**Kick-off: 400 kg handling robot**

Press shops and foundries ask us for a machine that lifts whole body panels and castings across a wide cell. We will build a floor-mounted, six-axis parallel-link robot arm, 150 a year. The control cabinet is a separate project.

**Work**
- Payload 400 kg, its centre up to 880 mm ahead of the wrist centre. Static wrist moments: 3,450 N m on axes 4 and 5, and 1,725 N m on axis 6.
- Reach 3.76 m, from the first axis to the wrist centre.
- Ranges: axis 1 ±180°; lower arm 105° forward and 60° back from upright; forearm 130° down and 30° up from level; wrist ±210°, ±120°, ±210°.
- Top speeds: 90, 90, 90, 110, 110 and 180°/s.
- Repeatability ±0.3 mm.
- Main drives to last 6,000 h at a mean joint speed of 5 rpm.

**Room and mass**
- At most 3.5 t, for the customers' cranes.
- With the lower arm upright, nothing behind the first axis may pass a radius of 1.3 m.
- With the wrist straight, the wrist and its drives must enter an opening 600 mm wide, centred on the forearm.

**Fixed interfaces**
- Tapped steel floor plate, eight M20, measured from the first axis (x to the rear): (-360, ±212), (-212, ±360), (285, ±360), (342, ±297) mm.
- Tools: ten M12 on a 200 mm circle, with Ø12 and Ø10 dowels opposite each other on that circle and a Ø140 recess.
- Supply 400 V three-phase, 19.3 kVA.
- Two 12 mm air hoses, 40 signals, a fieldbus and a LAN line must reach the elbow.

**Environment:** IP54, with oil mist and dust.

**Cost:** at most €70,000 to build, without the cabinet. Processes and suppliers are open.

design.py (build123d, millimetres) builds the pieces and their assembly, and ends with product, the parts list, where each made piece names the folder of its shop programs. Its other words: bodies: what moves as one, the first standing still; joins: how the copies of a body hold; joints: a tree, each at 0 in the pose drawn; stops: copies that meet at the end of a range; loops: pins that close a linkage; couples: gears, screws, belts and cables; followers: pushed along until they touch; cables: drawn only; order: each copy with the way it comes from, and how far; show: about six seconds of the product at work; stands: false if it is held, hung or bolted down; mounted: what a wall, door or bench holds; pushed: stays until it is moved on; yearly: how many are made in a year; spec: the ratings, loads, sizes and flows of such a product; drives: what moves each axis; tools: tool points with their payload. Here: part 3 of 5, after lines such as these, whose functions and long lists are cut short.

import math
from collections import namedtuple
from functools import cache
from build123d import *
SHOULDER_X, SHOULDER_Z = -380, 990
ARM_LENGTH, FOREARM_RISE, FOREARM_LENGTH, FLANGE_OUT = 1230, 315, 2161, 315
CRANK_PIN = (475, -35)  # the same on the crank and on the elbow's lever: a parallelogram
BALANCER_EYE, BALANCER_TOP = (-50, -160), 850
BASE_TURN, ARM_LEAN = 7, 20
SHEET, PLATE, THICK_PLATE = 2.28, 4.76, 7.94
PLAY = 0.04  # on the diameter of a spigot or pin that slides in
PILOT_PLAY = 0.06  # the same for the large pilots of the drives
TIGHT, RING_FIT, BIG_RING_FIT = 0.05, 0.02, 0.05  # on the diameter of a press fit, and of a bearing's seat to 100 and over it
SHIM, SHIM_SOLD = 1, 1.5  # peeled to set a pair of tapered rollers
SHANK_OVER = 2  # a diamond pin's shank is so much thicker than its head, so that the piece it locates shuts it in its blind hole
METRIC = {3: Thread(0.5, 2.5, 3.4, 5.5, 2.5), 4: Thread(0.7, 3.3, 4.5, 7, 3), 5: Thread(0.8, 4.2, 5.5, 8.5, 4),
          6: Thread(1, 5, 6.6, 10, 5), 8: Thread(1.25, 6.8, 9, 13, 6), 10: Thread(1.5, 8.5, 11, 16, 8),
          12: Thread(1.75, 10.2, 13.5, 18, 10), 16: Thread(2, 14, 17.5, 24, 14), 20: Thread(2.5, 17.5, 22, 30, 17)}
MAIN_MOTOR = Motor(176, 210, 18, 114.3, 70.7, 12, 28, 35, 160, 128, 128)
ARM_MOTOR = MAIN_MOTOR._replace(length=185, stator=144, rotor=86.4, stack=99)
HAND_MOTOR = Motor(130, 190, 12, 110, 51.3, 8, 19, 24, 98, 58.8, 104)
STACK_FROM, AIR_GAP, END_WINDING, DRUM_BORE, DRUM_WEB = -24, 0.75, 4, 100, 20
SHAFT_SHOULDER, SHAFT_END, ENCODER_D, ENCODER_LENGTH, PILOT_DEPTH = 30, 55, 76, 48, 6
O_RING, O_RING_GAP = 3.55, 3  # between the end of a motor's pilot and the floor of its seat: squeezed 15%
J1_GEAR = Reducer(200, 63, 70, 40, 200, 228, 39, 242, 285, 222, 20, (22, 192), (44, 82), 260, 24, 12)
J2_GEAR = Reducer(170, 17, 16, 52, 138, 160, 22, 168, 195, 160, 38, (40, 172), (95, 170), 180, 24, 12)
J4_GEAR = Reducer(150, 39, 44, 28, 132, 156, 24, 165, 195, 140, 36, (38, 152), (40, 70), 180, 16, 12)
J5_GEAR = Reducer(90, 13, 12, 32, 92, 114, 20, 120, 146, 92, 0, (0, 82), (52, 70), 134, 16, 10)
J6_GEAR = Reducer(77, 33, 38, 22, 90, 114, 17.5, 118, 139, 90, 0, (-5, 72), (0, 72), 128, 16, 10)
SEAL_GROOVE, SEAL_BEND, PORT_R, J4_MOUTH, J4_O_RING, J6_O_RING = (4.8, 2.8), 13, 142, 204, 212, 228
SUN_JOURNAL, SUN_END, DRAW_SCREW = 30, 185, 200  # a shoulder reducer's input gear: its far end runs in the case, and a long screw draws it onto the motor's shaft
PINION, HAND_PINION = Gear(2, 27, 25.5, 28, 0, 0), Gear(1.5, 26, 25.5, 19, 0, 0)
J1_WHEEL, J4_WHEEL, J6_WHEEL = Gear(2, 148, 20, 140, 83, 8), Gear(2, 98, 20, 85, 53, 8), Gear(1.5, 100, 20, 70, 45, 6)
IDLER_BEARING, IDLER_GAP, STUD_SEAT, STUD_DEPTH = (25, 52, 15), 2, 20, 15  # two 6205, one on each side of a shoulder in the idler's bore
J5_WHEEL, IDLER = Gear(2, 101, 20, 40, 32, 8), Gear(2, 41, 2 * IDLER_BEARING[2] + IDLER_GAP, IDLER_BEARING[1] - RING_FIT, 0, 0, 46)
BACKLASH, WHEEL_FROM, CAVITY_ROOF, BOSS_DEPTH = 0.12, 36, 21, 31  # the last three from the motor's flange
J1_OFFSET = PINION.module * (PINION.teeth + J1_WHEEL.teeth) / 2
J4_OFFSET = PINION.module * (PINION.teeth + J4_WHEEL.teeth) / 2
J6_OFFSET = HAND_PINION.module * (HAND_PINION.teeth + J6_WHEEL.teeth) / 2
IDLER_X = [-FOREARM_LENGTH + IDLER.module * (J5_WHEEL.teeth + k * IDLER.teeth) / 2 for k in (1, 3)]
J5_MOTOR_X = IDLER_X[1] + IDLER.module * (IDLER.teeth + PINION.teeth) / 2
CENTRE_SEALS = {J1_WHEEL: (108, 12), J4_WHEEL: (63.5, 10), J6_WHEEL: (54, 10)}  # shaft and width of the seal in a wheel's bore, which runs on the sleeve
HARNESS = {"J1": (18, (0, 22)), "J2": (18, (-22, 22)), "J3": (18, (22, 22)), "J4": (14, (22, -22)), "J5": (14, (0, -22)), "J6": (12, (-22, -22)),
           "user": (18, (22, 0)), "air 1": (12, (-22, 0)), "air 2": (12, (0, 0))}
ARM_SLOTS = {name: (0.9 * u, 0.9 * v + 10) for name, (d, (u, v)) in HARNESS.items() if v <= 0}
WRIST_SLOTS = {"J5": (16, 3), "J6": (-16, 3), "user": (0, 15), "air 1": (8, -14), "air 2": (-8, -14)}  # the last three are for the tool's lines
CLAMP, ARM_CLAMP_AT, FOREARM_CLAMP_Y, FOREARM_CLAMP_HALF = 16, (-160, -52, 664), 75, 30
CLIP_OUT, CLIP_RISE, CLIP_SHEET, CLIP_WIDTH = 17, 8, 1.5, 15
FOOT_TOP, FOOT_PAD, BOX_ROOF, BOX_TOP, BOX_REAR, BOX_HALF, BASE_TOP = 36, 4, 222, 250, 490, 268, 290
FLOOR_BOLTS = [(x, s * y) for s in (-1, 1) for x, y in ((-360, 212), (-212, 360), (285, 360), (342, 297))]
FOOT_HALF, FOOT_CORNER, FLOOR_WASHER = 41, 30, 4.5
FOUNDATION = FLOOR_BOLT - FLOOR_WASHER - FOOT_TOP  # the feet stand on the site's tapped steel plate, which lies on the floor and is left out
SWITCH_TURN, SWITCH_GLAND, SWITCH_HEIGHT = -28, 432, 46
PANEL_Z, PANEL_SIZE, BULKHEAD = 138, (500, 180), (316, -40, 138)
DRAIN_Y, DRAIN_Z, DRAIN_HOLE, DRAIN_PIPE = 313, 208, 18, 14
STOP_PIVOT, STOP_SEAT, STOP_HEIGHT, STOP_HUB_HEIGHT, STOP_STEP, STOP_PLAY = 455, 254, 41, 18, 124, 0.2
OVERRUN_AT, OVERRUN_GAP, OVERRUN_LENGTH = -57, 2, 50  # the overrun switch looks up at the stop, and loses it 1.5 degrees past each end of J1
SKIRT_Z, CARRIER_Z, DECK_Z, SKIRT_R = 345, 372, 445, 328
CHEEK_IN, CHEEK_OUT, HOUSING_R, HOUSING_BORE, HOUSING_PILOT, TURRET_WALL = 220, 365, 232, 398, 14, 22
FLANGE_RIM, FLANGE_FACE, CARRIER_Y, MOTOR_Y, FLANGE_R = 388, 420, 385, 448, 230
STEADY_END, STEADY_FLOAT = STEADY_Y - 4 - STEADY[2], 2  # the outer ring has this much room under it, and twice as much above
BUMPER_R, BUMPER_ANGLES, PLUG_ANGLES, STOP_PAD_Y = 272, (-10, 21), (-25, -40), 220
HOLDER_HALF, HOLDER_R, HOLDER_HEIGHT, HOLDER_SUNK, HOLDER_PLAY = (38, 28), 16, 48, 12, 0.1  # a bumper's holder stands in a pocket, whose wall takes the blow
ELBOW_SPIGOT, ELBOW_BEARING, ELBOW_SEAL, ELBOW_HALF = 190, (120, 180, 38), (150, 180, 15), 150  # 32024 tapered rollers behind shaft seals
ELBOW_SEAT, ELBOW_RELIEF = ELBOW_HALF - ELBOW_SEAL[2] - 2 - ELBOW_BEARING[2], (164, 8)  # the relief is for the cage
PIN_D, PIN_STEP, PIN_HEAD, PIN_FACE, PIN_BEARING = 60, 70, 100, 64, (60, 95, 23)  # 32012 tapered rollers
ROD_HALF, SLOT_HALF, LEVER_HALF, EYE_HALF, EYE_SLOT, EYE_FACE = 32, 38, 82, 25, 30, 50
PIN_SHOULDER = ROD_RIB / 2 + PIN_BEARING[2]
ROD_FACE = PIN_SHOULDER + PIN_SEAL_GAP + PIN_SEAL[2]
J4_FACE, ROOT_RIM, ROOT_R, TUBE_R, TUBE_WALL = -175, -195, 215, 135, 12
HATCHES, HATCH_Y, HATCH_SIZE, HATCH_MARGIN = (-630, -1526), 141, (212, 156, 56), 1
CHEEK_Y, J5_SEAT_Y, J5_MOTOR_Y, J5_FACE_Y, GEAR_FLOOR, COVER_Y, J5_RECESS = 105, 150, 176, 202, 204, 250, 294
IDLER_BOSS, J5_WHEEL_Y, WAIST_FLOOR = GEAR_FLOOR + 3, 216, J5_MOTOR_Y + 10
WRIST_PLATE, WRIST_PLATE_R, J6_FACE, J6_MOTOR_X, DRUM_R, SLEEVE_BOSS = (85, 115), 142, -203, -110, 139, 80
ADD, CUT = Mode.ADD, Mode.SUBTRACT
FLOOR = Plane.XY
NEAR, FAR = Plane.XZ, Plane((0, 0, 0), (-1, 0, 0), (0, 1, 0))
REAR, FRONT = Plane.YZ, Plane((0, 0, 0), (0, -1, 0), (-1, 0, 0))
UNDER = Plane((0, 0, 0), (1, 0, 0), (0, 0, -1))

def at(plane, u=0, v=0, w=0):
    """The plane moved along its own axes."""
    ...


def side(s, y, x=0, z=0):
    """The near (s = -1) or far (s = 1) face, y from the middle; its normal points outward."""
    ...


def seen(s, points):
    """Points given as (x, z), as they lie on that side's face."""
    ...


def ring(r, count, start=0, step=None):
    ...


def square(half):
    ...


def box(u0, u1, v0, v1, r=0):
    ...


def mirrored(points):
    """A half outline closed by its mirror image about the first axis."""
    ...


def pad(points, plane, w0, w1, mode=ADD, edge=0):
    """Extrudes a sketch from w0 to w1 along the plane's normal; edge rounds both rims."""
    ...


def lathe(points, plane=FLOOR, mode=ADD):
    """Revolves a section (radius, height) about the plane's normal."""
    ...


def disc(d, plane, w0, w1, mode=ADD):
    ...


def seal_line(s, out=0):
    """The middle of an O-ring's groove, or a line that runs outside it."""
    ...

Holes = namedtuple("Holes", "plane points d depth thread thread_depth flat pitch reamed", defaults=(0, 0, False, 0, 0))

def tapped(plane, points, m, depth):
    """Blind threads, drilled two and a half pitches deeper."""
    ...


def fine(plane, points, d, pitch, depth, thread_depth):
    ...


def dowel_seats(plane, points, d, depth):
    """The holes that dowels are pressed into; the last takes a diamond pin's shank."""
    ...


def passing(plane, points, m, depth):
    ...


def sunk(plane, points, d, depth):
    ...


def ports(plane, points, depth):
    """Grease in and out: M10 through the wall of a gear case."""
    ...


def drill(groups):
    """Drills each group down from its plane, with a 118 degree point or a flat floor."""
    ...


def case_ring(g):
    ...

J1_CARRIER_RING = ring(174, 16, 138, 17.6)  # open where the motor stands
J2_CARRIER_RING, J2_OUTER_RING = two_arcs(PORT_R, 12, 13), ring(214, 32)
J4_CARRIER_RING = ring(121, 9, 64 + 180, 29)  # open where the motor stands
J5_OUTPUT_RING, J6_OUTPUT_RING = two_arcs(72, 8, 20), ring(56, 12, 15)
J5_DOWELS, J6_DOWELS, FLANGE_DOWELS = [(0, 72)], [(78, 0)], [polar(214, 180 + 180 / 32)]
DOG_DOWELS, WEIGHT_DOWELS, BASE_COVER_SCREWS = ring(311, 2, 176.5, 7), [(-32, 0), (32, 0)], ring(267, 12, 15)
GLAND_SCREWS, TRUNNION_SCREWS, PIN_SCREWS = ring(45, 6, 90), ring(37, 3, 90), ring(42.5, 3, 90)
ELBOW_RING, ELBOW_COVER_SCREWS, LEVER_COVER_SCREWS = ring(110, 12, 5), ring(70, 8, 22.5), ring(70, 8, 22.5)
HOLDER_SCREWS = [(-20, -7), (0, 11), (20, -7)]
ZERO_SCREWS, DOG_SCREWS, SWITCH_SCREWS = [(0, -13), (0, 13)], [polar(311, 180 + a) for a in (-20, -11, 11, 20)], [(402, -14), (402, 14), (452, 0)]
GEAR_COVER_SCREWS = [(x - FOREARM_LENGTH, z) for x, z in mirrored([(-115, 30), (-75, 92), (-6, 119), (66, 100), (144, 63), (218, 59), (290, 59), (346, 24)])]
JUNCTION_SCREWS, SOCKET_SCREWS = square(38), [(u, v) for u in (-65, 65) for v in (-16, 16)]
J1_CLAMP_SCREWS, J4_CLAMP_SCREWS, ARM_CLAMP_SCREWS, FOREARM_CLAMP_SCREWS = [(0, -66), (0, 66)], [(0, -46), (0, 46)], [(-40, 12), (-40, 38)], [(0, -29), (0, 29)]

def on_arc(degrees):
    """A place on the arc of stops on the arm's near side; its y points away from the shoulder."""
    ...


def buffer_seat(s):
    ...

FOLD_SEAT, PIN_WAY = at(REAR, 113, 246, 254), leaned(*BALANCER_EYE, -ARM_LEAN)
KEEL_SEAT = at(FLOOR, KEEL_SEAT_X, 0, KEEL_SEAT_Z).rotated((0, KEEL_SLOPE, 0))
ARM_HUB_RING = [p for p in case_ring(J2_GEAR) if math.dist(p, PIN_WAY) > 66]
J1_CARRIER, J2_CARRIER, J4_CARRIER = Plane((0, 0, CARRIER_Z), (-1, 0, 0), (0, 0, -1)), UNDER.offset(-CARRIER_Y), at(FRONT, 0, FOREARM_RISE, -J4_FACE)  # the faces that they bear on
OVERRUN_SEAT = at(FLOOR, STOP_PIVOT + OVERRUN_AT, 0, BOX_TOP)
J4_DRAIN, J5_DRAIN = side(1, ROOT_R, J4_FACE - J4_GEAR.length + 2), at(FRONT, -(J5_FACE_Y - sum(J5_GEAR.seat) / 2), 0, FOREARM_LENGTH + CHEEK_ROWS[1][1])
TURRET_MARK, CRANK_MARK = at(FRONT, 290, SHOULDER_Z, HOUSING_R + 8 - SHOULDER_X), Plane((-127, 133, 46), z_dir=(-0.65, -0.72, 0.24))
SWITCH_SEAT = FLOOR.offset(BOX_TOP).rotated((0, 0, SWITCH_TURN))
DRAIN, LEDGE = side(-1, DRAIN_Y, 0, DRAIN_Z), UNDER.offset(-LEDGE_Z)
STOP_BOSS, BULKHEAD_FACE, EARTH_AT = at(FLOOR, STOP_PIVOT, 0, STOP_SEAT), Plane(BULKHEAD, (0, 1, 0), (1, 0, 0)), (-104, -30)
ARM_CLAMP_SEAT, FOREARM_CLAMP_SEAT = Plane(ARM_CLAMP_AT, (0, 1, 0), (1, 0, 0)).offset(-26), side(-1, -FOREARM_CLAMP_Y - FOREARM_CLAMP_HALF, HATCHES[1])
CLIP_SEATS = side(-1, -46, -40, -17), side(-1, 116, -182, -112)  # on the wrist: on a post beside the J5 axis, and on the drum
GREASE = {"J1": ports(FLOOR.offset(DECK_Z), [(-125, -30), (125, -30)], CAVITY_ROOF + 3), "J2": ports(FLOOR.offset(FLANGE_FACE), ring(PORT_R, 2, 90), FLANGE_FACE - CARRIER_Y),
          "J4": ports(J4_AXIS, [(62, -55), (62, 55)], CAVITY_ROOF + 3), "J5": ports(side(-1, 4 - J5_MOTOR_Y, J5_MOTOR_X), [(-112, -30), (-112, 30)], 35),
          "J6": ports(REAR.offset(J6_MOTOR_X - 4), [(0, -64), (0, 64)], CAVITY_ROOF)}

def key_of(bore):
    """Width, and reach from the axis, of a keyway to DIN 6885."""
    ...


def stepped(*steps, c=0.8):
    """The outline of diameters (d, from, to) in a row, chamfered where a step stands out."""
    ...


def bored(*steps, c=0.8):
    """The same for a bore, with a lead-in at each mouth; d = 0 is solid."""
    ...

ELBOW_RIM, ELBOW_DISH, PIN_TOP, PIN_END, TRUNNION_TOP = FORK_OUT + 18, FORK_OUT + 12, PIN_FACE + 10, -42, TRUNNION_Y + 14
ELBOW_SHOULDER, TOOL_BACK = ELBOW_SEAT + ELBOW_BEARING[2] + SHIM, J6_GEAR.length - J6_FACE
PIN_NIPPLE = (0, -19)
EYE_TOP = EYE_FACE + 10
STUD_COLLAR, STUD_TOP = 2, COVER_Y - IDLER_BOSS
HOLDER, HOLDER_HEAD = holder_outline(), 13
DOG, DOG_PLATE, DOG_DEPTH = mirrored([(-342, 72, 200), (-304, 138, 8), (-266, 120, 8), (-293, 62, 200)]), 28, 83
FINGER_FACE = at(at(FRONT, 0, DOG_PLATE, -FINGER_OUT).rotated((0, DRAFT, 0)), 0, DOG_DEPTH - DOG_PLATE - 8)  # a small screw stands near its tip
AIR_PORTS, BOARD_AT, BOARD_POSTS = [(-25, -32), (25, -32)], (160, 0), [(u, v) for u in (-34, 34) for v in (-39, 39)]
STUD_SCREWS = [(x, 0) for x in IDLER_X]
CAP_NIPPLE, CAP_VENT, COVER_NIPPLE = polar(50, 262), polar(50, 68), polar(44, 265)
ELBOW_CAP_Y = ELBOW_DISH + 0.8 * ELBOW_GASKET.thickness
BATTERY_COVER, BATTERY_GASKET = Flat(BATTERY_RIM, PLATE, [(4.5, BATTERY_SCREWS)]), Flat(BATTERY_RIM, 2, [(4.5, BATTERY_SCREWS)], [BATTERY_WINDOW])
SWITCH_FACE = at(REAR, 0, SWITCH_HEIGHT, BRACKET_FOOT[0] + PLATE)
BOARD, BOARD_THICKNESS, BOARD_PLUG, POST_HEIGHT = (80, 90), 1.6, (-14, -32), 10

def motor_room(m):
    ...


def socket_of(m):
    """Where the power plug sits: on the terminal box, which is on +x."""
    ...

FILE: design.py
def motor_frame(m):
    half, notch, rear = m.side / 2, m.pitch - METRIC[m.screw].head / 2 - 3, -m.length
    with BuildPart() as frame:
        pad(box(-half, half, -half, half, 10), FLOOR, -m.flange, 0)
        disc(m.pilot - PLAY, FLOOR, 0, PILOT_DEPTH - 1)
        with BuildSketch(FLOOR.offset(rear)):
            Rectangle(m.side - 2, 2 * notch)
            Rectangle(2 * notch, m.side - 2)
            with PolarLocations(half, 4):
                with Locations(*[(0, s * (notch - k)) for s in (-1, 1) for k in (7, 16)]):
                    Rectangle(12, 4, mode=CUT)
        extrude(amount=m.length - m.flange)
        lathe([(0, rear - ENCODER_LENGTH), (ENCODER_D / 2 - 2, rear - ENCODER_LENGTH, 3), (ENCODER_D / 2, rear - 6), (ENCODER_D / 2 + 6, rear - 6), (ENCODER_D / 2 + 6, rear), (0, rear)])
        pad(mirrored([(14, 33), (50, 15, 4)]), FLOOR, rear - ENCODER_LENGTH, rear - ENCODER_LENGTH + 28)
        with PolarLocations(half - 12, 4):  # tie bolts
            with Locations(*[(0, s * (notch - 14), rear - 2) for s in (-1, 1)]):
                Cylinder(4.5, 4)
                Cylinder(2.5, 4, mode=CUT)
        if m is ARM_MOTOR:  # plate with two holes for a cable's clamp
            pad(box(-half - 12, 24 - half, -36, 36, 3), FLOOR, rear - 4, rear)
            drill([sunk(UNDER.offset(4 - rear), [(6 - half, v) for v in (-25, 25)], 5, 4)])
        if m is MAIN_MOTOR:  # finned box of the brake's terminals
            pad(box(half - 4, half + 14, 14, 54, 2), FLOOR, -100, -70)
            for v in (24, 34, 44):
                pad(box(half + 2, half + 15, v - 1.5, v + 1.5), FLOOR, -101, -69, CUT)
        pad(box(half - 4, half + 32, -26, 26, 4), FLOOR, rear + 6, rear + (44 if m is HAND_MOTOR else 62))
        disc(18, at(REAR, 0, rear - ENCODER_LENGTH + 14), 30, 66)  # encoder plug
        disc(32 if m is not HAND_MOTOR else 20, socket_of(m), -12, 1, CUT)
        lathe([(0, 9), (m.collar / 2 + 0.5, 9), (m.collar / 2 + 0.5, -2), (m.collar + 1, -2), (m.collar + 1, -19), (motor_room(m), -19), (motor_room(m), rear + 19), (m.collar + 1, rear + 19),
               (m.collar + 1, rear + 2), (m.collar / 2 + 0.5, rear + 2), (m.collar / 2 + 0.5, rear - 4), (30, rear - 4), (30, rear - ENCODER_LENGTH + 5), (0, rear - ENCODER_LENGTH + 5)], mode=CUT)
        drill([passing(FLOOR.offset(1), square(m.pitch), m.screw, m.flange + 2)])
    return frame.part


def tube(outside, inside, z0, z1):
    with BuildPart() as piece:
        lathe([(inside / 2, z0), (outside / 2, z0), (outside / 2, z1), (inside / 2, z1)])
    return piece.part


def motor_stator(m):
    return tube(m.stator, m.rotor + 2 * AIR_GAP, STACK_FROM - m.stack, STACK_FROM)


def motor_brake(m):
    return tube(2 * motor_room(m), m.collar + 0.6, 19 - m.length, 54 - m.length)


def motor_bearing(m):
    return tube(2 * m.collar + 2, m.collar + 0.06, 0, 17)


def motor_encoder(m):
    return tube(60, 12.4, -m.length - 30, -m.length - 8)


def shaft_thread(shaft, plane):
    return [tapped(plane, [(0, 0)], 8 if shaft > 20 else 6, 18)]


def add_key(shaft, z0, z1):
    width, reach = key_of(shaft)
    pad(box(0, reach - 0.3, 0.01 - width / 2, width / 2 - 0.01), FLOOR, z0, z1)


def motor_rotor(m):
    rear, middle, front = STACK_FROM - m.stack + END_WINDING, STACK_FROM - m.stack / 2, STACK_FROM - END_WINDING
    with BuildPart() as rotor:
        lathe([(0, -m.length - 28), *stepped((12, -m.length - 28, -m.length), (m.collar, -m.length, rear), (m.rotor, rear, front),
                                              (m.collar, front, SHAFT_SHOULDER), (m.shaft, SHAFT_SHOULDER, SHAFT_END), c=0.5), (0, SHAFT_END)])
        if m is MAIN_MOTOR:
            for s in (-1, 1):
                lathe(box(m.collar / 2, DRUM_BORE / 2, middle + s * DRUM_WEB / 2, middle + s * m.stack / 2), mode=CUT)
        add_key(m.shaft, SHAFT_SHOULDER + 2, SHAFT_END - 2)
        drill(shaft_thread(m.shaft, FLOOR.offset(SHAFT_END)))
    return rotor.part


PLUG_RISE, PLUG_LENGTH = 56, 74


def motor_plug(d=40, angled=False):
    with BuildPart() as plug:
        end = PLUG_RISE if angled else PLUG_LENGTH
        lathe([(0, -11), *stepped((0.8 * d if d > 30 else 20, -11, 0), (d, 0, 16), (d - 6, 16, 22), (d, 22, 34), (d - 8, 34, end)), (0, end)])
        if angled:
            with Locations((0, 0, end)):
                Sphere(d / 2 - 2)
            lathe([(0, 0), *stepped((d - 9, 0, 26), (d - 2, 26, 40), (d - 12, 40, 52)), (0, 52)], at(REAR, 0, end))
    return plug.part


# ================================================================ bought: two-stage cycloidal reducers with their main bearings
def bearing_span(g):
    """Start and end of the pair of main bearings, and the width of each. A lip seal stands before the first one only where the carrier has a lip."""
    return max(g.case[0], 0) + (7 if g.lip_h else 3), min(g.case[1], g.length) - 7, g.bearing


def closed(g):
    return g in (J2_GEAR, J4_GEAR)


def carrier_holes(g):
    rear, out = UNDER, FLOOR.offset(g.length)
    return {J1_GEAR: [tapped(rear, J1_CARRIER_RING, 16, 30)], J2_GEAR: [tapped(rear, J2_CARRIER_RING, 16, 28)], J4_GEAR: [tapped(rear, J4_CARRIER_RING, 16, 31)],
            J5_GEAR: [tapped(out, J5_OUTPUT_RING, 12, 19), *dowel_seats(out, J5_DOWELS, 12, 15)], J6_GEAR: [tapped(out, J6_OUTPUT_RING, 12, 19), *dowel_seats(out, J6_DOWELS, 10, 11)]}[g]


# New grease goes in on the motor's side and pushes the old through the discs, to an outlet at the reducer's far end.
OUTLETS = {J1_GEAR: fine(side(1, J1_GEAR.body, 0, CARRIER_Z - DRAIN_Z), [(0, 0)], 12, 1.5, 11, 10),
           J4_GEAR: fine(at(REAR, 0, J4_FACE - J4_DRAIN.origin.X, J4_GEAR.body), [(0, 0)], 12, 1.5, 11, 10),
           J5_GEAR: ports(at(FRONT, 0, sum(J5_GEAR.seat) / 2, J5_GEAR.flange), [(0, 0)], J5_GEAR.flange - J5_GEAR.race - 2),
           J6_GEAR: ports(at(FRONT, 0, 54, J6_GEAR.flange), [(0, 0)], J6_GEAR.flange - J6_GEAR.race - 2)}


def reducer_case(g):
    (z0, z1), (f0, f1), (a, b, w) = g.case, g.seat, bearing_span(g)
    body, eye = g.body - PILOT_PLAY / 2, g.bore
    outside = [(body, z0), (body, f0), (g.flange - 1, f0), (g.flange, f0 + 1), (g.flange, f1 - 1), (g.flange - 1, f1), (body, f1)]
    top = [(body, z1 + 9), (eye, z1 + 9), (eye, z1), (g.race, z1)] if closed(g) else [(body, z1)] * (z1 > f1) + [(g.race, z1)]
    with BuildPart() as case:
        lathe(outside + top + [(g.race, b - w), (g.race - 7, b - w), (g.race - 7, a + w), (g.race, a + w), (g.race, z0)])
        drill([passing(FLOOR.offset(f1), case_ring(g), g.screw, f1 - f0 + 1)])
        if g in OUTLETS:
            drill([OUTLETS[g]])
        if not closed(g):  # a groove behind the far bearing leads to the outlet
            pad(box(g.race - 8, g.race + 3, -4, 4), Plane((0, 0, 0), OUTLETS[g].plane.z_dir, (0, 0, 1)), b - w - 10, b, CUT)
        if g is J2_GEAR:
            lathe([(0, SUN_END + 2), (SUN_JOURNAL / 2, SUN_END + 2), (SUN_JOURNAL / 2, z1 + 1), (SUN_JOURNAL / 2 + 1, z1), (26, z1), (26, SUN_END + 8), (0, SUN_END + 8)])
    return case.part


def crank_places(g):
    return ring(g.sun + g.planet, 2, 90)


def post_places(g):
    return ring((g.hub + g.bore) / 2, 2)


def reducer_carrier(g):
    (a, b, w), post = bearing_span(g), (g.hub - g.bore) * 0.6
    with BuildPart() as carrier:
        lip = [(g.lip - PILOT_PLAY / 2, 0), (g.lip - PILOT_PLAY / 2, g.lip_h), (g.hub, g.lip_h)] if g.lip_h else [(g.hub, 0)]
        lathe([(g.bore, 0), *lip, (g.hub, a + w), (g.bore, a + w)])
        lathe([(g.bore, b - w), (g.hub - PLAY / 2, b - w), (g.hub - PLAY / 2, g.length), (g.bore, g.length)])
        for p in post_places(g):
            disc(post, at(FLOOR, *p), a + w, b - w)
        disc(2 * g.sun + 3, FLOOR, 0, 15, CUT)
        lathe([(g.bore - 1, 16), (g.bore + 3, 16), (g.bore + 3, 20), (g.bore - 1, 20)], mode=CUT)
        for p in crank_places(g):
            disc(2 * g.planet + 3, at(FLOOR, *p), 0, 15, CUT)
            disc(0.7 * g.planet, at(FLOOR, *p), 0, b - w + 4, CUT)
        drill(carrier_holes(g))
        if g is J2_GEAR:  # old grease leaves from the far end, through a post and the flange's upper port
            port, (x, y) = GREASE["J2"].points[1], post_places(g)[0]
            gallery = [Vector(*port, -1), Vector(*port, 26), Vector(x, y, 50), Vector(x, y, g.length + 1)]
            for start, end in zip(gallery, gallery[1:]):
                disc(8, Plane(start, z_dir=end - start), -3, (end - start).length + 3, CUT)
    return carrier.part


def reducer_crankshaft(g):
    """With its planet gear; the teeth aren't drawn."""
    a, b, w = bearing_span(g)
    middle = (a + b) / 2
    with BuildPart() as shaft:
        disc(2 * g.planet - 0.5, FLOOR, 2, 14)
        disc(0.7 * g.planet, FLOOR, 14, b - w + 4)
        disc(g.planet, at(FLOOR, 1.5), a + w + 0.5, middle)
        disc(g.planet, at(FLOOR, -1.5), middle, b - w - 0.5)
    return shaft.part


def reducer_disc(g):
    a, b, w = bearing_span(g)
    with BuildPart() as wheel:
        with BuildSketch():
            with Locations((1.5, 0)):
                Circle(g.race - 9)
                with Locations(*crank_places(g)):
                    Circle(g.planet / 2, mode=CUT)
            Circle(g.bore + 2, mode=CUT)
            with Locations(*post_places(g)):
                Circle((g.hub - g.bore) * 0.3 + 3, mode=CUT)
        extrude(amount=(b - a) / 2 - w - 1)
    return wheel.part


def reducer_bearing(g):
    w = bearing_span(g)[2]
    with BuildPart() as bearing:
        lathe([(g.hub + 0.04, 0), (g.hub + 4, 0), (g.hub + 4, 2), (g.race - 4, 2), (g.race - 4, 0), (g.race, 0), (g.race, w), (g.race - 4, w), (g.race - 4, w - 2), (g.hub + 4, w - 2), (g.hub + 4, w), (g.hub + 0.04, w)])
    return bearing.part


def reducer_seal(g):
    return tube(2 * g.race, 2 * g.hub + 0.06, 0, 6)


def journal(g, end):
    """An input gear from its teeth on, with the collar that locates it in the carrier."""
    d = 2 * g.bore - 0.08
    return (d, 14, 16.04), (d + 6, 16.04, 19.96), (d, 19.96, end)


def centre_holes(wheel, gap):
    return [tapped(UNDER.offset(gap - WHEEL_FROM - wheel.width), ring(wheel.screw_r, 8), wheel.screw, 12)]


def centre_gear(g, wheel, gap):
    """The hollow input of a reducer, with a flange for its wheel; gap is the way to the motor's flange."""
    back, end, hollow = WHEEL_FROM + wheel.width - gap, g.case[1] + 9 if closed(g) else g.length - 10, g.bore - 4
    with BuildPart() as shaft:
        nose = back - wheel.width + CENTRE_SEALS[wheel][1]
        lathe([(hollow, nose), *stepped((wheel.bore - PLAY, nose, back), (2 * wheel.screw_r + 20, back, back + 13), (2 * g.sun - 0.5, back + 13, 14), *journal(g, end), c=0.5),
               (hollow, end)])
        drill(centre_holes(wheel, gap))
    return shaft.part


SUN_SEAT = CARRIER_Y - MOTOR_Y + SHAFT_SHOULDER
DRAW_HEAD = CARRIER_Y - MOTOR_Y + SHAFT_END - 15 + DRAW_SCREW


def shoulder_sun():
    """The input gear of a shoulder reducer: it sits on the collar and the keyed shaft of the motor."""
    g, m, mouth, floor = J2_GEAR, MAIN_MOTOR, SUN_SEAT - 18, SUN_SEAT + 26
    width, reach = key_of(m.shaft)
    with BuildPart() as sun:
        lathe(stepped((50, mouth, -4), (2 * g.sun - 0.5, -4, g.case[1] - 2), (SUN_JOURNAL - 2 * PLAY, g.case[1] - 2, SUN_END))
              + bored((m.collar + PLAY, mouth, SUN_SEAT), (m.shaft, SUN_SEAT, floor), (9, floor, DRAW_HEAD), (15, DRAW_HEAD, SUN_END))[::-1])
        pad(box(0, reach, -width / 2, width / 2), FLOOR, SUN_SEAT - 1, floor, CUT)
    return sun.part


J5_SUN_FACE = J5_FACE_Y - J5_WHEEL_Y
J5_SUN_HOLES = [tapped(UNDER.offset(-J5_SUN_FACE), ring(J5_WHEEL.screw_r, 8), J5_WHEEL.screw, 12)]


def wrist_sun():
    """With a flange for its wheel."""
    nose = J5_SUN_FACE - 12
    with BuildPart() as sun:
        lathe([(0, nose), *stepped((J5_WHEEL.bore - PLAY, nose, J5_SUN_FACE), (2 * J5_WHEEL.screw_r + 20, J5_SUN_FACE, -2), (2 * J5_GEAR.sun - 0.5, -2, 14), *journal(J5_GEAR, 70), c=0.5), (0, 70)])
        drill(J5_SUN_HOLES)
    return sun.part


# ================================================================ bought: balancer, bearings, fittings and screws
def balancer_cylinder():
    """z = 0 is its trunnions' axis"""
    with BuildPart() as cylinder:
        lathe([(18.05, -680), (26, -680), (31.5, -674), (31.5, -80), (28, -55), (28, 0), (0, 0), (0, -110), (25, -110), (25, -630), (18.05, -630)])
        disc(60, NEAR, -100, 100)
        for s in (-1, 1):
            disc(40, side(s, 0), 71, 101, CUT)
        disc(40, at(NEAR, 0, -122), 26, 88)  # pressure gauge and charging valve
    return cylinder.part


def balancer_rod():
    with BuildPart() as rod:
        disc(104, NEAR, -EYE_HALF, EYE_HALF)
        lathe([(0, 40), (18, 40), (18, 400), (24.95, 400), (24.95, 440), (0, 440)])
        disc(PIN_D, NEAR, -40, 40, CUT)
    return rod.part


def raceway(bore, outside, width, gap=0):
    share = 0.22 if bore < 30 else 0.27  # the inner ring's shoulder: higher on the roller bearings than on the small ball bearing
    r, w = bore / 2 + share * (outside - bore) + gap, width / 4
    return [(r, 0), (r, w + gap), (r - 2, w + gap), (r - 2, 3 * w - gap), (r, 3 * w - gap), (r, width)]


def inner_ring(bore, outside, width):
    with BuildPart() as race:
        lathe([(bore / 2, width), (bore / 2, 0), *raceway(bore, outside, width)])
    return race.part


def outer_ring(bore, outside, width):
    """With its rollers, cage and seal."""
    with BuildPart() as race:
        lathe([(outside / 2, width), (outside / 2, 0), *raceway(bore, outside, width, 0.02)])
    return race.part


def o_ring(bore):
    with BuildPart() as seal:
        Torus((bore + O_RING) / 2, O_RING / 2)
    return seal.part


def face_seal(s):
    """An O-ring as it lies against the outer wall of its groove."""
    line = seal_line(s, (SEAL_GROOVE[0] - O_RING) / 2)
    with BuildPart() as seal:
        sweep(Face(Wire.make_circle(O_RING / 2, Plane(line @ 0, z_dir=line % 0))), line)
    return seal.part


def centre_seal(wheel):
    shaft, width = CENTRE_SEALS[wheel]
    return shaft, wheel.bore, width


def shaft_seal(shaft, bore, width):
    """DIN 3760, open toward z = 0; its lip is drawn into the shaft that it presses on."""
    outside = bore / 2 + 0.15
    with BuildPart() as seal:
        r = shaft / 2
        lathe([(outside, 0), (outside, width), (r + 0.8, width), (r + 0.8, 3.5), (r - 0.4, 2), (r + 0.8, 0.8), (r + 2.6, 0.8), (r + 2.6, width - 2), (outside - 2, width - 2), (outside - 2, 0)])
    return seal.part


def clamp(points, length, cables, screws):
    """A split block whose inserts grip each cable (name, place), which runs along z."""
    return block(points, 0, length, [*(Holes(FLOOR.offset(length), [p], HARNESS[name][0], length + 1) for name, p in cables), screws])


def j1_clamp():
    return clamp(box(-58, 58, -76, 76, 40), CLAMP, [(name, (-v, u)) for name, (d, (u, v)) in HARNESS.items()], passing(FLOOR.offset(CLAMP), J1_CLAMP_SCREWS, 6, CLAMP + 1))


def arm_clamp():
    return clamp(box(-26, 26, -50, 34, 4), 50, [(name, (-v, u)) for name, (u, v) in ARM_SLOTS.items()], passing(REAR.offset(26), ARM_CLAMP_SCREWS, 8, 53))


def j4_clamp():
    return clamp(box(-34, 34, -56, 56, 24), CLAMP, WRIST_SLOTS.items(), passing(FLOOR.offset(CLAMP), J4_CLAMP_SCREWS, 6, CLAMP + 1))


def forearm_clamp():
    half = FOREARM_CLAMP_HALF
    return clamp(box(-38, 38, -half, half, 4), 36, WRIST_SLOTS.items(), passing(at(NEAR, 0, 18, half), [(v, u) for u, v in FOREARM_CLAMP_SCREWS], 6, 2 * half + 1))

def cable_clip():
    """A rubber-lined P-clip, DIN 3016; the cable runs along y."""
    loop = at(NEAR, CLIP_OUT, CLIP_RISE)
    with BuildPart() as clip:
        pad(box(-8, CLIP_OUT, -CLIP_WIDTH / 2, CLIP_WIDTH / 2), FLOOR, 0, CLIP_SHEET)
        disc(2 * CLIP_RISE - 0.2, loop, -CLIP_WIDTH / 2, CLIP_WIDTH / 2)
        disc(HARNESS["J6"][0], loop, -CLIP_WIDTH, CLIP_WIDTH, CUT)
        disc(8.4, FLOOR, -1, 3, CUT)
    return clip.part


def earth_tag():
    """DIN 46234, 6-16"""
    with BuildPart() as tag:
        pad(box(-5.5, 5.5, -5.5, 14, 5), FLOOR, 0, 1.2)
        pad(box(-4, 4, 10, 20), FLOOR, 0, 8, edge=1)
        disc(6.5, FLOOR, -1, 2, CUT)
    return tag.part


def block(points, z0, z1, holes=(), edge=0):
    with BuildPart() as piece:
        pad(points, FLOOR, z0, z1, edge=edge)
        drill(holes)
    return piece.part


def stud(*steps, bore=0):
    with BuildPart() as piece:
        lathe([(bore / 2, steps[0][1]), *stepped(*steps, c=0.5), (bore / 2, steps[-1][2])])
    return piece.part


def cabinet_socket():
    """A size 24B bulkhead housing with its insert."""
    with BuildPart() as socket:
        pad(box(-70, 70, -21.5, 21.5, 4), FLOOR, 0, 4)
        pad(box(-55, 55, -17, 17, 3), FLOOR, -22, 29)
        pad(box(-51, 51, -13, 13, 2), FLOOR, 14, 30, CUT)
        drill([passing(FLOOR.offset(4), SOCKET_SCREWS, 4, 5)])
    return socket.part


def junction_box():
    with BuildPart() as junction:
        pad(box(-48, 48, -48, 48, 6), FLOOR, 0, 3)
        pad(box(-46, 46, -29, 29, 6), FLOOR, 3, 58)
        for u in (-26, 0, 26):
            disc(20, at(FLOOR, u), 58, 70)
        drill([passing(FLOOR.offset(3), JUNCTION_SCREWS, 6, 4)])
    return junction.part


def board_post():
    with BuildPart() as post:
        with BuildSketch():
            RegularPolygon(2.75, 6, major_radius=False)
        extrude(amount=POST_HEIGHT)
        disc(3, FLOOR, -4.5, 0)
        disc(3, FLOOR, POST_HEIGHT - 7, POST_HEIGHT, CUT)
    return post.part


def cap_screw(m, length):
    """ISO 4762"""
    head, c = METRIC[m].head / 2, min(0.6, 0.12 * m)
    with BuildPart() as screw:
        lathe([(0, -length), (m / 2 - c, -length), (m / 2, c - length), (m / 2, 0), (head, 0), (head, 0.9 * m), (0.88 * head, m), (0, m)])
        with BuildSketch(FLOOR.offset(m)):
            RegularPolygon(METRIC[m].key / 2, 6, major_radius=False)
        extrude(amount=-0.55 * m, mode=CUT)
    return screw.part


def plug(m, length):
    """ISO 4026"""
    c = 0.06 * m
    with BuildPart() as screw:
        lathe([(0, -length), (m / 2 - c, -length), (m / 2, c - length), (m / 2, 0), (0, 0)])
        with BuildSketch():
            RegularPolygon(m / 4, 6, major_radius=False)
        extrude(amount=-0.39 * length, mode=CUT)
    return screw.part


def grease_nipple():
    """DIN 71412 A, M10 x 1"""
    with BuildPart() as nipple:
        with BuildSketch():
            RegularPolygon(5.5, 6, major_radius=False)
        extrude(amount=3)
        lathe([(1, -5.5), (4.5, -5.5), (5, -5), (5, 0), (3.2, 3), (2.4, 5.5), (3.25, 7.5, 2), (2.2, 10.5), (1, 10.5)])
    return nipple.part


def dowel(d, length):
    """ISO 2338"""
    with BuildPart() as pin:
        lathe([(0, 0), *stepped((d, 0, length), c=d / 10), (0, length)])
    return pin.part


def diamond_pin(d, length):
    """A round shank, and a head that bears only on two lands on y: it clocks a piece and forgives its hole's place along x"""
    with BuildPart() as pin:
        lathe([(0, 0), *stepped((d + SHANK_OVER + RING_FIT, 0, length / 2), (d - PLAY, length / 2, length), c=d / 10), (0, length)])
        for s in (-1, 1):
            pad([(s * d / 3, 0), *mirrored([(s * d / 10, d / 2), (s * d, d / 2)])], FLOOR, length / 2, length, CUT)
    return pin.part


PIPES = {"Drain pipe": DRAIN_Y - 2 - J1_GEAR.body, "Short drain pipe": ROOT_R - 2 - J4_GEAR.body}


def drain_pipe(length):
    with BuildPart() as pipe:
        lathe(stepped((12, -8, 0), (DRAIN_PIPE, 0, length), c=0.5) + bored((7, -8, length - 13), (10, length - 13, length))[::-1])
    return pipe.part


def overrun_switch():
    """With its lock nut, which bears on z = 0; the sensing face is up."""
    face = STOP_SEAT - OVERRUN_GAP - BOX_ROOF
    with BuildPart() as switch:
        with BuildSketch():
            RegularPolygon(8.5, 6, major_radius=False)
        extrude(amount=-4)
        lathe([(0, face - OVERRUN_LENGTH), *stepped((12, face - OVERRUN_LENGTH, face), c=0.5), (0, face)])
    return switch.part


# ================================================================ where each link stands in the pose
TURRET = Pos(0, 0, FOUNDATION)
BASE = TURRET * Rot(0, 0, BASE_TURN)
CRANK = TURRET * Pos(SHOULDER_X, 0, SHOULDER_Z)
ARM = CRANK * Rot(0, ARM_LEAN, 0)
ELBOW = Pos((ARM * Pos(0, 0, ARM_LENGTH)).position)
ROD = CRANK * Pos(CRANK_PIN[0], 0, CRANK_PIN[1]) * Rot(0, ARM_LEAN, 0)
FOREARM = ELBOW * Pos(0, 0, FOREARM_RISE)
WRIST = FOREARM * Pos(-FOREARM_LENGTH, 0, 0)
EYE, TRUNNION = (CRANK * Pos(BALANCER_EYE[0], 0, BALANCER_EYE[1])).position, (ARM * Pos(0, 0, BALANCER_TOP)).position
BALANCER_TILT = Rot(0, math.degrees(math.atan2(TRUNNION.X - EYE.X, TRUNNION.Z - EYE.Z)), 0)
FLIP = Rot(180, 0, 0)
PAINTED, BRIGHT = "Painted screw", "Bright screw"


def on(link, plane):
    return link * plane.location


def way(place, v=(0, 0, 1)):
    return [round(c, 6) for c in (place * Pos(*v)).position - place.position]


def spot(place):
    return [round(c, 3) for c in place.position]


def meshed(place, mate, g, gap):
    """The place turned so that a tooth, or a gap, faces the mating gear."""
    p = (place.inverse() * mate).position
    return place * Rot(0, 0, math.degrees(math.atan2(p.Y, p.X)) + gap * 180 / g.teeth)


# Each reducer's z points from its input face into it, each motor's z along its shaft.
REDUCER_AT = {"J1": on(TURRET, UNDER.offset(-CARRIER_Z)), "J2": on(CRANK, side(-1, CARRIER_Y)) * FLIP, "J3": on(CRANK, side(1, CARRIER_Y)) * FLIP,
              "J4": on(FOREARM, REAR.offset(J4_FACE)) * FLIP, "J5": on(WRIST, NEAR.offset(-J5_FACE_Y)), "J6": on(WRIST, FRONT.offset(-J6_FACE))}
MOTOR_AT = {"J1": on(TURRET, Plane((0, J1_OFFSET, DECK_Z), (-1, 0, 0), (0, 0, -1))),
            "J2": on(CRANK, Plane((0, -MOTOR_Y, 0), (0, 0, -1), (0, 1, 0))), "J3": on(CRANK, Plane((0, MOTOR_Y, 0), (0, 0, -1), (0, -1, 0))),
            "J4": on(FOREARM, Plane((0, -J4_OFFSET, 0), (0, 0, 1), (-1, 0, 0))), "J5": on(FOREARM, Plane((J5_MOTOR_X, J5_MOTOR_Y, 0), (1, 0, 0), (0, 1, 0))),
            "J6": on(WRIST, Plane((J6_MOTOR_X, -J6_OFFSET, 0), (0, -1, 0), (-1, 0, 0)))}
IDLER_AT = [on(FOREARM, side(1, IDLER_BOSS, x)) for x in IDLER_X]
GAPS = {"J1": DECK_Z - CARRIER_Z, "J4": -J4_FACE, "J6": J6_MOTOR_X - J6_FACE}
MOTORS = {"J1": "Main motor", "J2": "Main motor", "J3": "Main motor", "J4": "Arm motor", "J5": "Arm motor", "J6": "Hand motor"}
MOTOR_SIZES = {"Main motor": MAIN_MOTOR, "Arm motor": ARM_MOTOR, "Hand motor": HAND_MOTOR}
REDUCERS = {"J1": "J1 reducer", "J2": "Shoulder reducer", "J3": "Shoulder reducer", "J4": "J4 reducer", "J5": "J5 reducer", "J6": "J6 reducer"}
REDUCER_SIZES = {"J1 reducer": J1_GEAR, "Shoulder reducer": J2_GEAR, "J4 reducer": J4_GEAR, "J5 reducer": J5_GEAR, "J6 reducer": J6_GEAR}
WHEELS = {"J1": J1_WHEEL, "J4": J4_WHEEL, "J5": J5_WHEEL, "J6": J6_WHEEL}

# ================================================================ copies, listed in the order of assembly
PLACES, BODIES, JOINS, PARTS, SCREWS, PLUG_AT = {}, {"base": []}, [], {}, {}, {}


def copies(piece, body, *places):
    known = PLACES.setdefault(piece, [])
    names = [f"{piece}-{len(known) + k + 1}" for k in range(len(places))]
    known.extend(places)
    BODIES.setdefault(body, []).extend(names)
    return names


def put(names, direction=None, travel=60):
    return {"put": names, **({"from": list(direction), "travel": travel} if direction else {})}


def fit(piece, body, place, travel=60, v=(0, 0, 1), join=None):
    """One copy that comes in along an axis of its own."""
    names = copies(piece, body, place)
    if join:
        JOINS.append([names[0], *join])
    return put(names, way(place, v), travel)


def screw_in(m, length, body, place, points, kind="Screw"):
    """Cap screws whose heads bear on the place's z = 0."""
    piece = f"{kind} M{m}x{length}"
    SCREWS[piece] = (m, length, kind)
    return put(copies(piece, body, *[place * Pos(*p) for p in points]), way(place), length + 4)


def dowels(d, length, body, place, points, into):
    """Pressed in from the place's z = 0, to half their length. The last is a diamond pin, relieved toward what centres the piece: a round dowel, or else the pilot."""
    *plain, (u, v) = points
    u0, v0 = plain[0] if plain else (0, 0)
    names = [name for p in plain for name in copies(f"Dowel {d}x{length}", body, place * Pos(*p, -length / 2))]
    names += copies(f"Diamond pin {d}x{length}", body, place * Pos(u, v, -length / 2) * Rot(0, 0, math.degrees(math.atan2(v - v0, u - u0))))
    JOINS.extend([name, into, "press"] for name in names)
    return put(names, way(place), length)


def cover(piece, body, place, thickness, points, m=6, length=12, kind="Screw"):
    return [fit(piece, body, place, 30), screw_in(m, length, body, place * Pos(0, 0, thickness), points, kind)]


def aside(name, steps, direction, travel):
    return [{"group": name, "steps": steps}, put([f"@{name}"], direction, travel)]


def reducer(axis, carrier_body, case_body, input_at, case_turn=0):
    kind, place = REDUCERS[axis], REDUCER_AT[axis]
    g = REDUCER_SIZES[kind]
    a, b, w = bearing_span(g)
    case_at, solid = place * Rot(0, 0, case_turn), axis in ("J2", "J3")
    parts = {"case": copies(f"{kind} case", case_body, case_at),
             "bearing": copies(f"{kind} main bearing", case_body, case_at * Pos(0, 0, a), case_at * Pos(0, 0, b - w)),
             "seal": copies(f"{kind} lip seal", case_body, *[case_at * Pos(0, 0, z) for z in [a - 6] * bool(g.lip_h) + [b] * (not closed(g))]),
             "carrier": copies(f"{kind} carrier", carrier_body, place),
             "crank": copies(f"{kind} crankshaft", carrier_body, *[place * Pos(*p) for p in crank_places(g)]),
             "disc": copies(f"{kind} cycloid disc", carrier_body, place * Pos(0, 0, a + w + 0.5), place * Pos(0, 0, (a + b) / 2 + 0.5) * Rot(0, 0, 180)),
             "input": copies(f"{kind} input gear", f"{axis} rotor" if solid else f"{axis} wheel", input_at)}
    PARTS[axis] = {k: v[0] for k, v in parts.items()}
    return [name for part, names in parts.items() if not (solid and part == "input") for name in names]


def wheel_at(axis):
    return meshed(REDUCER_AT[axis], IDLER_AT[0] if axis == "J5" else MOTOR_AT[axis], WHEELS[axis], gap=axis != "J5")


def centre_wheel(axis):
    g = WHEELS[axis]
    place = wheel_at(axis) * Pos(0, 0, WHEEL_FROM - GAPS[axis])
    return [fit(f"{axis} wheel", f"{axis} wheel", place, v=DOWN), screw_in(g.screw, 30, f"{axis} wheel", place * FLIP, ring(g.screw_r, 8)),
            fit(f"{axis} shaft seal", f"{axis} wheel", place, 20, DOWN, (f"{axis} wheel-1", "press"))]


def grease_plugs(axis, body, link):
    face = on(link, GREASE[axis].plane)
    return put(copies("Grease plug", body, *[face * Pos(*p) for p in GREASE[axis].points]), way(face), 15)


def drain(pipe, body, mouth, wall):
    """A pipe leads a reducer's outlet out through the casting round it."""
    return [fit(pipe, body, mouth * Pos(0, 0, -2 - PIPES[pipe]), 90), fit("Drain grommet", body, mouth * Pos(0, 0, -15), 20, join=(wall, "press")), fit("Grease plug", body, mouth * Pos(0, 0, -2), 15)]


def outlet_plug(axis, body):
    return fit("Grease plug", body, on(REDUCER_AT[axis], OUTLETS[REDUCER_SIZES[REDUCERS[axis]]].plane.offset(-0.5)), 40)


def shaft_end(body, place, hand=False):
    """The washer and screw that keep a gear on its shaft."""
    return cover("Hand washer" if hand else "End washer", body, place, PLATE, [(0, 0)], 6 if hand else 8, 20)


def motor(axis, body, plug_turn=0, path=None):
    kind, place, rotor = MOTORS[axis], MOTOR_AT[axis], f"{axis} rotor"
    m, geared, hand = MOTOR_SIZES[kind], axis in WHEELS, axis == "J6"
    turned_to = meshed(place, IDLER_AT[1] if axis == "J5" else REDUCER_AT[axis], HAND_PINION if hand else PINION, gap=axis == "J5") if geared else place
    parts = {part: copies(f"{kind} {part}", body, place)[0] for part in ("frame", "stator", "brake", "encoder")}
    parts["rotor"] = copies(f"{kind} rotor", rotor, turned_to)[0]
    steps = [put([*parts.values(), *copies(f"{kind} bearing", body, place * Pos(0, 0, -19), place * Pos(0, 0, 2 - m.length))])]
    if geared:
        steps.append(fit("Hand pinion" if hand else "Pinion", rotor, turned_to * Pos(0, 0, SHAFT_SHOULDER)))
        parts["pinion"] = steps[-1]["put"][0]
        steps += shaft_end(rotor, turned_to * Pos(0, 0, SHAFT_SHOULDER + PINION.width), hand)
    else:
        steps += [put([PARTS[axis]["input"]], way(place)), screw_in(8, DRAW_SCREW, rotor, REDUCER_AT[axis] * Pos(0, 0, DRAW_HEAD), [(0, 0)])]
    PARTS[axis].update(parts)
    steps = aside(f"{axis} motor", steps, way(place, (0, 0, -1)), 110 if geared else 280)
    if path:
        steps[-1] = {"put": steps[-1]["put"], "path": path}
    PLUG_AT[axis] = place * socket_of(m).location * Rot(0, 0, plug_turn)
    screws = screw_in(m.screw, 25 if hand else 35, body, place * Pos(0, 0, -m.flange) * FLIP, square(m.pitch))
    plug = fit("Hand motor plug" if hand else "Straight motor plug" if axis in ("J3", "J5") else "Angled motor plug", body, PLUG_AT[axis], 14, join=(parts["frame"], "press"))
    if hand:
        screws["travel"] = m.length + 20
    seal = fit("Hand motor O-ring" if hand else "Motor O-ring", body, place * Pos(0, 0, PILOT_DEPTH - 1 + O_RING_GAP / 2), 20, DOWN)
    return [seal, *steps, screws, {"put": plug["put"], "path": [[160, 0, 0], [0, -300, 0]]} if axis == "J5" else plug]


def bearing(name, outer_body, inner_body, place, housing, travel=50):
    outer, inner = copies(f"{name} outer ring", outer_body, place), copies(f"{name} inner ring", inner_body, place)
    JOINS.extend([[outer[0], housing, "press"]] * bool(housing))
    return put(outer + inner, way(place), travel)


def bumper(body, place, buffer_turn, reach):
    steps = [fit("Stop holder", body, place), screw_in(12, 65, body, place * Pos(0, 0, HOLDER_HEIGHT - HOLDER_HEAD), HOLDER_SCREWS)]
    return [*steps, fit("Bumper", body, place * Pos(0, 0, HOLDER_HEIGHT / 2 + 1) * Rot(0, 0, buffer_turn) * Pos(reach, 0, 0) * Rot(0, 90, 0), 20, join=(steps[0]["put"][0], "glue"))]


def link_pin(body, place):
    return [fit("Link pin", body, place, 150), screw_in(6, 20, body, place * Pos(0, 0, PIN_TOP), PIN_SCREWS),
            fit("Pin shim", body, place * Pos(0, 0, -PIN_SHOULDER - SHIM), 70, DOWN), fit("Pin sleeve", body, place, 70, DOWN), screw_in(16, 45, body, place * FLIP * Pos(0, 0, PIN_FACE), [(0, 0)])]


def idler(n):
    """Its first bearing goes in from below."""
    place, body = IDLER_AT[n - 1] * Pos(0, 0, STUD_COLLAR), f"J5 idler {n}"
    return [fit("Idler stud", "forearm", IDLER_AT[n - 1], join=("Forearm-1", "press")),
            *aside(body, [put(copies("Idler", body, meshed(place, MOTOR_AT["J5"], IDLER, False))),
                          bearing("Idler bearing", body, "forearm", place * Pos(0, 0, IDLER_BEARING[2]) * FLIP, f"Idler-{n}"),
                          fit("Idler ring", "forearm", place * Pos(0, 0, IDLER_BEARING[2]), 30),
                          bearing("Idler bearing", body, "forearm", place * Pos(0, 0, IDLER_BEARING[2] + IDLER_GAP), f"Idler-{n}")], way(place), 60),
            fit("Idler spacer", "forearm", place * Pos(0, 0, IDLER.width), 20)]


def shoulder_drive(axis, s, body):
    face, place = on(CRANK, side(s, 0)), REDUCER_AT[axis]
    turn, screws = (ARM_LEAN, ARM_HUB_RING) if body == "lower arm" else (0, case_ring(J2_GEAR))
    return [put(reducer(axis, "turret", body, Pos(place.position) * Rot(MOTOR_AT[axis].orientation), turn), way(face), 220),
            screw_in(12, 100, body, place * Rot(0, 0, turn) * Pos(0, 0, J2_GEAR.seat[0]) * FLIP, screws),
            dowels(10, 40, "turret", face * Pos(0, 0, CHEEK_OUT), FLANGE_DOWELS, "Turret-1"),
            *aside(f"{axis} flange", [put(copies("Motor flange", "turret", face)), fit("Shoulder O-ring", "turret", on(face, J2_CARRIER) * IN_GROOVE, 40)], way(face), 80),
            screw_in(12, 45, "turret", face * Pos(0, 0, FLANGE_RIM), J2_OUTER_RING, PAINTED),
            screw_in(16, 60, "turret", face * Pos(0, 0, FLANGE_FACE), J2_CARRIER_RING, PAINTED),
            grease_plugs("J2", "turret", face), *motor(axis, "turret")]


UP, DOWN, BACK, AHEAD, NEARER, FARTHER = (0, 0, 1), (0, 0, -1), (1, 0, 0), (-1, 0, 0), (0, -1, 0), (0, 1, 0)
PANEL = on(BASE, at(REAR, 0, PANEL_Z, BOX_REAR))
SWITCH = on(BASE, SWITCH_SEAT) * SWITCH_FACE.location
BATTERY_LID = PANEL * Pos(*BOARD_AT, PLATE + 0.8 * BATTERY_GASKET.thickness)
BOARD_PLACE = BATTERY_LID * FLIP
ROD_ENDS = [ROD * Pos(0, 0, z) for z in (0, ARM_LENGTH)]
BASE_CLAMP, ARM_CLAMP = on(BASE, BULKHEAD_FACE) * Pos(0, 0, CLAMP) * Rot(0, 0, 90) * FLIP, ARM * Pos(ARM_CLAMP_AT)
FOREARM_CLAMP = FOREARM * Pos(HATCHES[1] + 18, FOREARM_CLAMP_Y, 0) * Rot(0, -90, 0)
CLIPS = [on(WRIST, plane) * Rot(0, 0, turn) for plane, turn in zip(CLIP_SEATS, (90, 30))]
EARTH, STOP, OVERRUN = on(BASE, at(BULKHEAD_FACE, *EARTH_AT)), on(BASE, STOP_BOSS), on(BASE, OVERRUN_SEAT.offset(BOX_ROOF - BOX_TOP))
DOG_SEAT, IN_GROOVE = on(TURRET, UNDER.offset(-SKIRT_Z)), Pos(0, 0, -SEAL_GROOVE[1] / 2)
ROD_PIN, LEVER_PIN, EYE_PIN = on(CRANK, side(-1, 0, *CRANK_PIN)), on(ELBOW, side(-1, 0, *CRANK_PIN)), on(CRANK, side(-1, 0, *BALANCER_EYE))

ORDER = [
    # base and J1
    put(copies("Base", "base", BASE)),
    *cover("Base cover", "base", on(BASE, LEDGE), SHEET, BASE_COVER_SCREWS),
    put(copies("Floor washer", "base", *[BASE * Pos(*p, FOOT_TOP) for p in FLOOR_BOLTS]), UP),
    put(copies("Floor bolt", "base", *[BASE * Pos(*p, FOOT_TOP + FLOOR_WASHER) for p in FLOOR_BOLTS]), UP, 80),
    *aside("J1 drive", [put(reducer("J1", "turret", "base", wheel_at("J1"), -BASE_TURN)), *centre_wheel("J1")], UP, 200),
    screw_in(12, 60, "base", BASE * Pos(0, 0, CARRIER_Z - J1_GEAR.seat[0]), case_ring(J1_GEAR), PAINTED),
    *drain("Drain pipe", "base", on(BASE, DRAIN), "Base-1"),
    {"put": copies("Overrun switch", "base", OVERRUN), "path": [way(BASE, (0, 0, -90)), way(BASE, (140, 0, 0))]},
    *[fit("Stop buffer", "base", on(BASE, buffer_seat(s)), 20) for s in (-1, 1)],
    fit("J1 stop", "J1 stop", STOP * Pos(0, 0, STOP_PLAY)),
    fit("Stop stud", "base", STOP, 100, join=("Base-1", "press")),
    fit("J1 clamp", "base", BASE_CLAMP, 220, DOWN),
    screw_in(6, 25, "base", BASE_CLAMP * FLIP, J1_CLAMP_SCREWS),
    *cover("Earth tag", "base", EARTH, 1.2, [(0, 0)], kind="Earth screw"),
    *cover("Switch bracket", "base", on(BASE, SWITCH_SEAT), PLATE, SWITCH_SCREWS, 6, 16),
    fit("Zone switch", "base", SWITCH, 20),
    fit("Switch gland", "base", on(BASE, at(SWITCH_SEAT, SWITCH_GLAND, 0, PLATE)), 20),
    *aside("turret", [put(copies("Turret", "turret", TURRET)), fit("J1 sleeve", "turret", TURRET * Pos(0, 0, DECK_Z), 120, DOWN, ("Turret-1", "press")),
                      fit("J1 O-ring", "turret", on(TURRET, J1_CARRIER) * IN_GROOVE, 220), dowels(16, 40, "turret", DOG_SEAT, DOG_DOWELS, "Turret-1"), fit("J1 dog", "turret", DOG_SEAT),
                      screw_in(12, 35, "turret", DOG_SEAT * Pos(0, 0, DOG_PLATE - 13), DOG_SCREWS), screw_in(4, 10, "turret", on(DOG_SEAT, FINGER_FACE), [(0, 0)])], UP, 320),
    screw_in(16, 100, "turret", TURRET * Pos(0, 0, DECK_Z), J1_CARRIER_RING, PAINTED),
    *motor("J1", "turret", 90),
    grease_plugs("J1", "turret", TURRET),
    *cover("J1 clamp", "turret", TURRET * Pos(0, 0, DECK_Z), CLAMP, J1_CLAMP_SCREWS, 6, 25),
    fit("Stop buffer", "turret", on(TURRET, KEEL_SEAT), 20),
    # lower arm, crank and balancer, lowered between the cheeks as one
    *aside("arm and crank", [
        put(copies("Lower arm", "lower arm", ARM)),
        bearing("Steady bearing", "lower arm", "crank", on(CRANK, side(1, STEADY_END)), None),  # its outer ring floats
        fit("Fold buffer", "lower arm", on(ARM, FOLD_SEAT), 30),
        {"put": copies("Arm clamp", "lower arm", ARM_CLAMP), "path": [way(ARM, (10, 0, 0)), way(ARM, (0, 0, 330))]},
        screw_in(8, 65, "lower arm", on(ARM, ARM_CLAMP_SEAT.offset(52)), ARM_CLAMP_SCREWS),
        *aside("crank", [fit("Crank", "crank", CRANK, join=("Steady bearing inner ring-1", "press")), *cover("Zero button", "crank", on(CRANK, CRANK_MARK), PLATE, [(0, 0)], 8, 16)], FARTHER, 520),
        put(copies("Balancer cylinder", "balancer", Pos(TRUNNION) * BALANCER_TILT) + copies("Balancer rod", "balancer rod", Pos(EYE) * BALANCER_TILT), way(BALANCER_TILT), 1600),
        *[step for s in (-1, 1) for step in cover("Balancer trunnion", "lower arm", on(ARM, side(s, 0, 0, BALANCER_TOP)), TRUNNION_TOP, TRUNNION_SCREWS, 8, 30)],
        fit("Balancer pin", "crank", EYE_PIN, 280),
        screw_in(6, 20, "crank", EYE_PIN * Pos(0, 0, EYE_TOP), PIN_SCREWS),
        fit("Grease nipple", "crank", EYE_PIN * Pos(*PIN_NIPPLE, EYE_TOP), 10),
        *[fit("Stop plug", "lower arm", on(ARM, on_arc(a)), 20, join=("Lower arm-1", "press")) for a in PLUG_ANGLES],
        *bumper("lower arm", on(ARM, on_arc(BUMPER_ANGLES[0])), 180, 38),
        *bumper("lower arm", on(ARM, on_arc(BUMPER_ANGLES[1])), 0, 38),
    ], UP, 600),
    *shoulder_drive("J2", -1, "lower arm"),

    *shoulder_drive("J3", 1, "crank"),
    # elbow and rod
    *aside("elbow", [put(copies("Elbow housing", "elbow", ELBOW)),
                     *[bearing("Elbow bearing", "elbow", "lower arm", on(ELBOW, side(s, ELBOW_SEAT)), "Elbow housing-1", 70) for s in (-1, 1)],
                     *[fit("Elbow seal", "elbow", on(ELBOW, side(s, ELBOW_HALF)) * FLIP, 20, DOWN, ("Elbow housing-1", "press")) for s in (-1, 1)],
                     fit("J4 sleeve", "elbow", on(FOREARM, REAR), 200, DOWN, ("Elbow housing-1", "press")), fit("J4 O-ring", "elbow", on(ELBOW, J4_CARRIER) * IN_GROOVE, 190)], UP, 400),
    *[step for s in (-1, 1) for place in [on(ARM, side(s, 0, 0, ARM_LENGTH))] for step in (
        fit("Elbow shim", "lower arm", place * Pos(0, 0, ELBOW_SHOULDER - SHIM), 120), fit("Elbow trunnion", "lower arm", place, 170), screw_in(8, 25, "lower arm", place * Pos(0, 0, ELBOW_RIM - 9), ELBOW_RING),
        fit("Elbow gasket", "lower arm", place * Pos(0, 0, ELBOW_DISH)), *cover("Elbow cap", "lower arm", place * Pos(0, 0, ELBOW_CAP_Y), PLATE, ELBOW_COVER_SCREWS, 6, 16, BRIGHT),
        fit("Grease nipple", "lower arm", place * Pos(*CAP_NIPPLE, ELBOW_CAP_Y + PLATE), 10), fit("Vent plug", "lower arm", place * Pos(*CAP_VENT, ELBOW_CAP_Y + PLATE + 1), 10))],
    {"group": "rod", "steps": [put(copies("Rod", "rod", ROD)), *[bearing("Rod bearing", "rod", body, on(end, side(s, PIN_SHOULDER - PIN_BEARING[2])), "Rod-1")
                                                                  for end, body in zip(ROD_ENDS, ("crank", "elbow")) for s in (-1, 1)],
                               *[fit("Rod seal", "rod", on(end, side(s, ROD_FACE)) * FLIP, 12, DOWN, ("Rod-1", "press")) for end in ROD_ENDS for s in (-1, 1)]]},
    put(["@rod"], way(ROD), 400),
    *link_pin("crank", ROD_PIN),
    fit("Grease nipple", "crank", ROD_PIN * Pos(*PIN_NIPPLE, PIN_TOP), 10),
    *link_pin("elbow", LEVER_PIN),
    *[step for s, fitting in ((-1, "Grease nipple"), (1, "Cover plug")) for place in [on(ELBOW, side(s, LEVER_HALF, *CRANK_PIN))] for step in (
        *cover("Lever cover", "elbow", place, PLATE, LEVER_COVER_SCREWS, 6, 16, PAINTED), fit(fitting, "elbow", place * Pos(*COVER_NIPPLE, PLATE), 10))],
    # forearm with J4's reducer and the wrist, built on the bench
    *aside("forearm", [
        put(copies("Forearm", "forearm", FOREARM)),
        put(reducer("J4", "elbow", "forearm", wheel_at("J4")), BACK, 160),
        screw_in(12, 55, "forearm", on(FOREARM, REAR.offset(J4_FACE - J4_GEAR.seat[0])), case_ring(J4_GEAR)),
        *drain("Short drain pipe", "forearm", on(FOREARM, J4_DRAIN), "Forearm-1"),
        *centre_wheel("J4"),
        # J5's pin is pressed while the carrier's input face stands on a ring anvil, so that the force doesn't pass through the main bearings.
        *aside("J5 drive", [put(reducer("J5", "wrist", "forearm", wheel_at("J5"))),
                            dowels(12, 28, "wrist", REDUCER_AT["J5"] * Pos(0, 0, J5_GEAR.length), J5_DOWELS, "J5 reducer carrier-1")], NEARER, 160),
        screw_in(10, 40, "forearm", REDUCER_AT["J5"] * Pos(0, 0, J5_GEAR.seat[1]), case_ring(J5_GEAR)),
        outlet_plug("J5", "forearm"),
        fit("J5 wheel", "J5 wheel", wheel_at("J5") * Pos(0, 0, J5_SUN_FACE - J5_WHEEL.width), v=DOWN),
        screw_in(J5_WHEEL.screw, 30, "J5 wheel", wheel_at("J5") * Pos(0, 0, J5_SUN_FACE - J5_WHEEL.width) * FLIP, ring(J5_WHEEL.screw_r, 8)),
        *idler(1),
        *idler(2),
        grease_plugs("J5", "forearm", FOREARM),
        fit("Forearm clamp", "forearm", FOREARM_CLAMP, 260, NEARER),
        screw_in(6, 70, "forearm", on(FOREARM, FOREARM_CLAMP_SEAT.offset(2 * FOREARM_CLAMP_HALF)), FOREARM_CLAMP_SCREWS),
        *motor("J5", "forearm", path=[[0, -90, 0], [-20, 0, 0], [0, -290, 0]]),
        fit("Cheek cover", "forearm", on(FOREARM, NEAR.offset(-COVER_Y - PLATE)), 30, DOWN),
        screw_in(6, 16, "forearm", on(FOREARM, side(1, COVER_Y + PLATE)), seen(1, GEAR_COVER_SCREWS), PAINTED),
        screw_in(10, 20, "forearm", on(FOREARM, side(1, COVER_Y + PLATE)), seen(1, STUD_SCREWS), PAINTED),
        *aside("wrist housing", [put(copies("Wrist housing", "wrist", WRIST)), grease_plugs("J6", "wrist", WRIST)], NEARER, 120),
        screw_in(12, 30, "wrist", on(WRIST, NEAR.offset(-WRIST_PLATE[0] - 13)), J5_OUTPUT_RING),
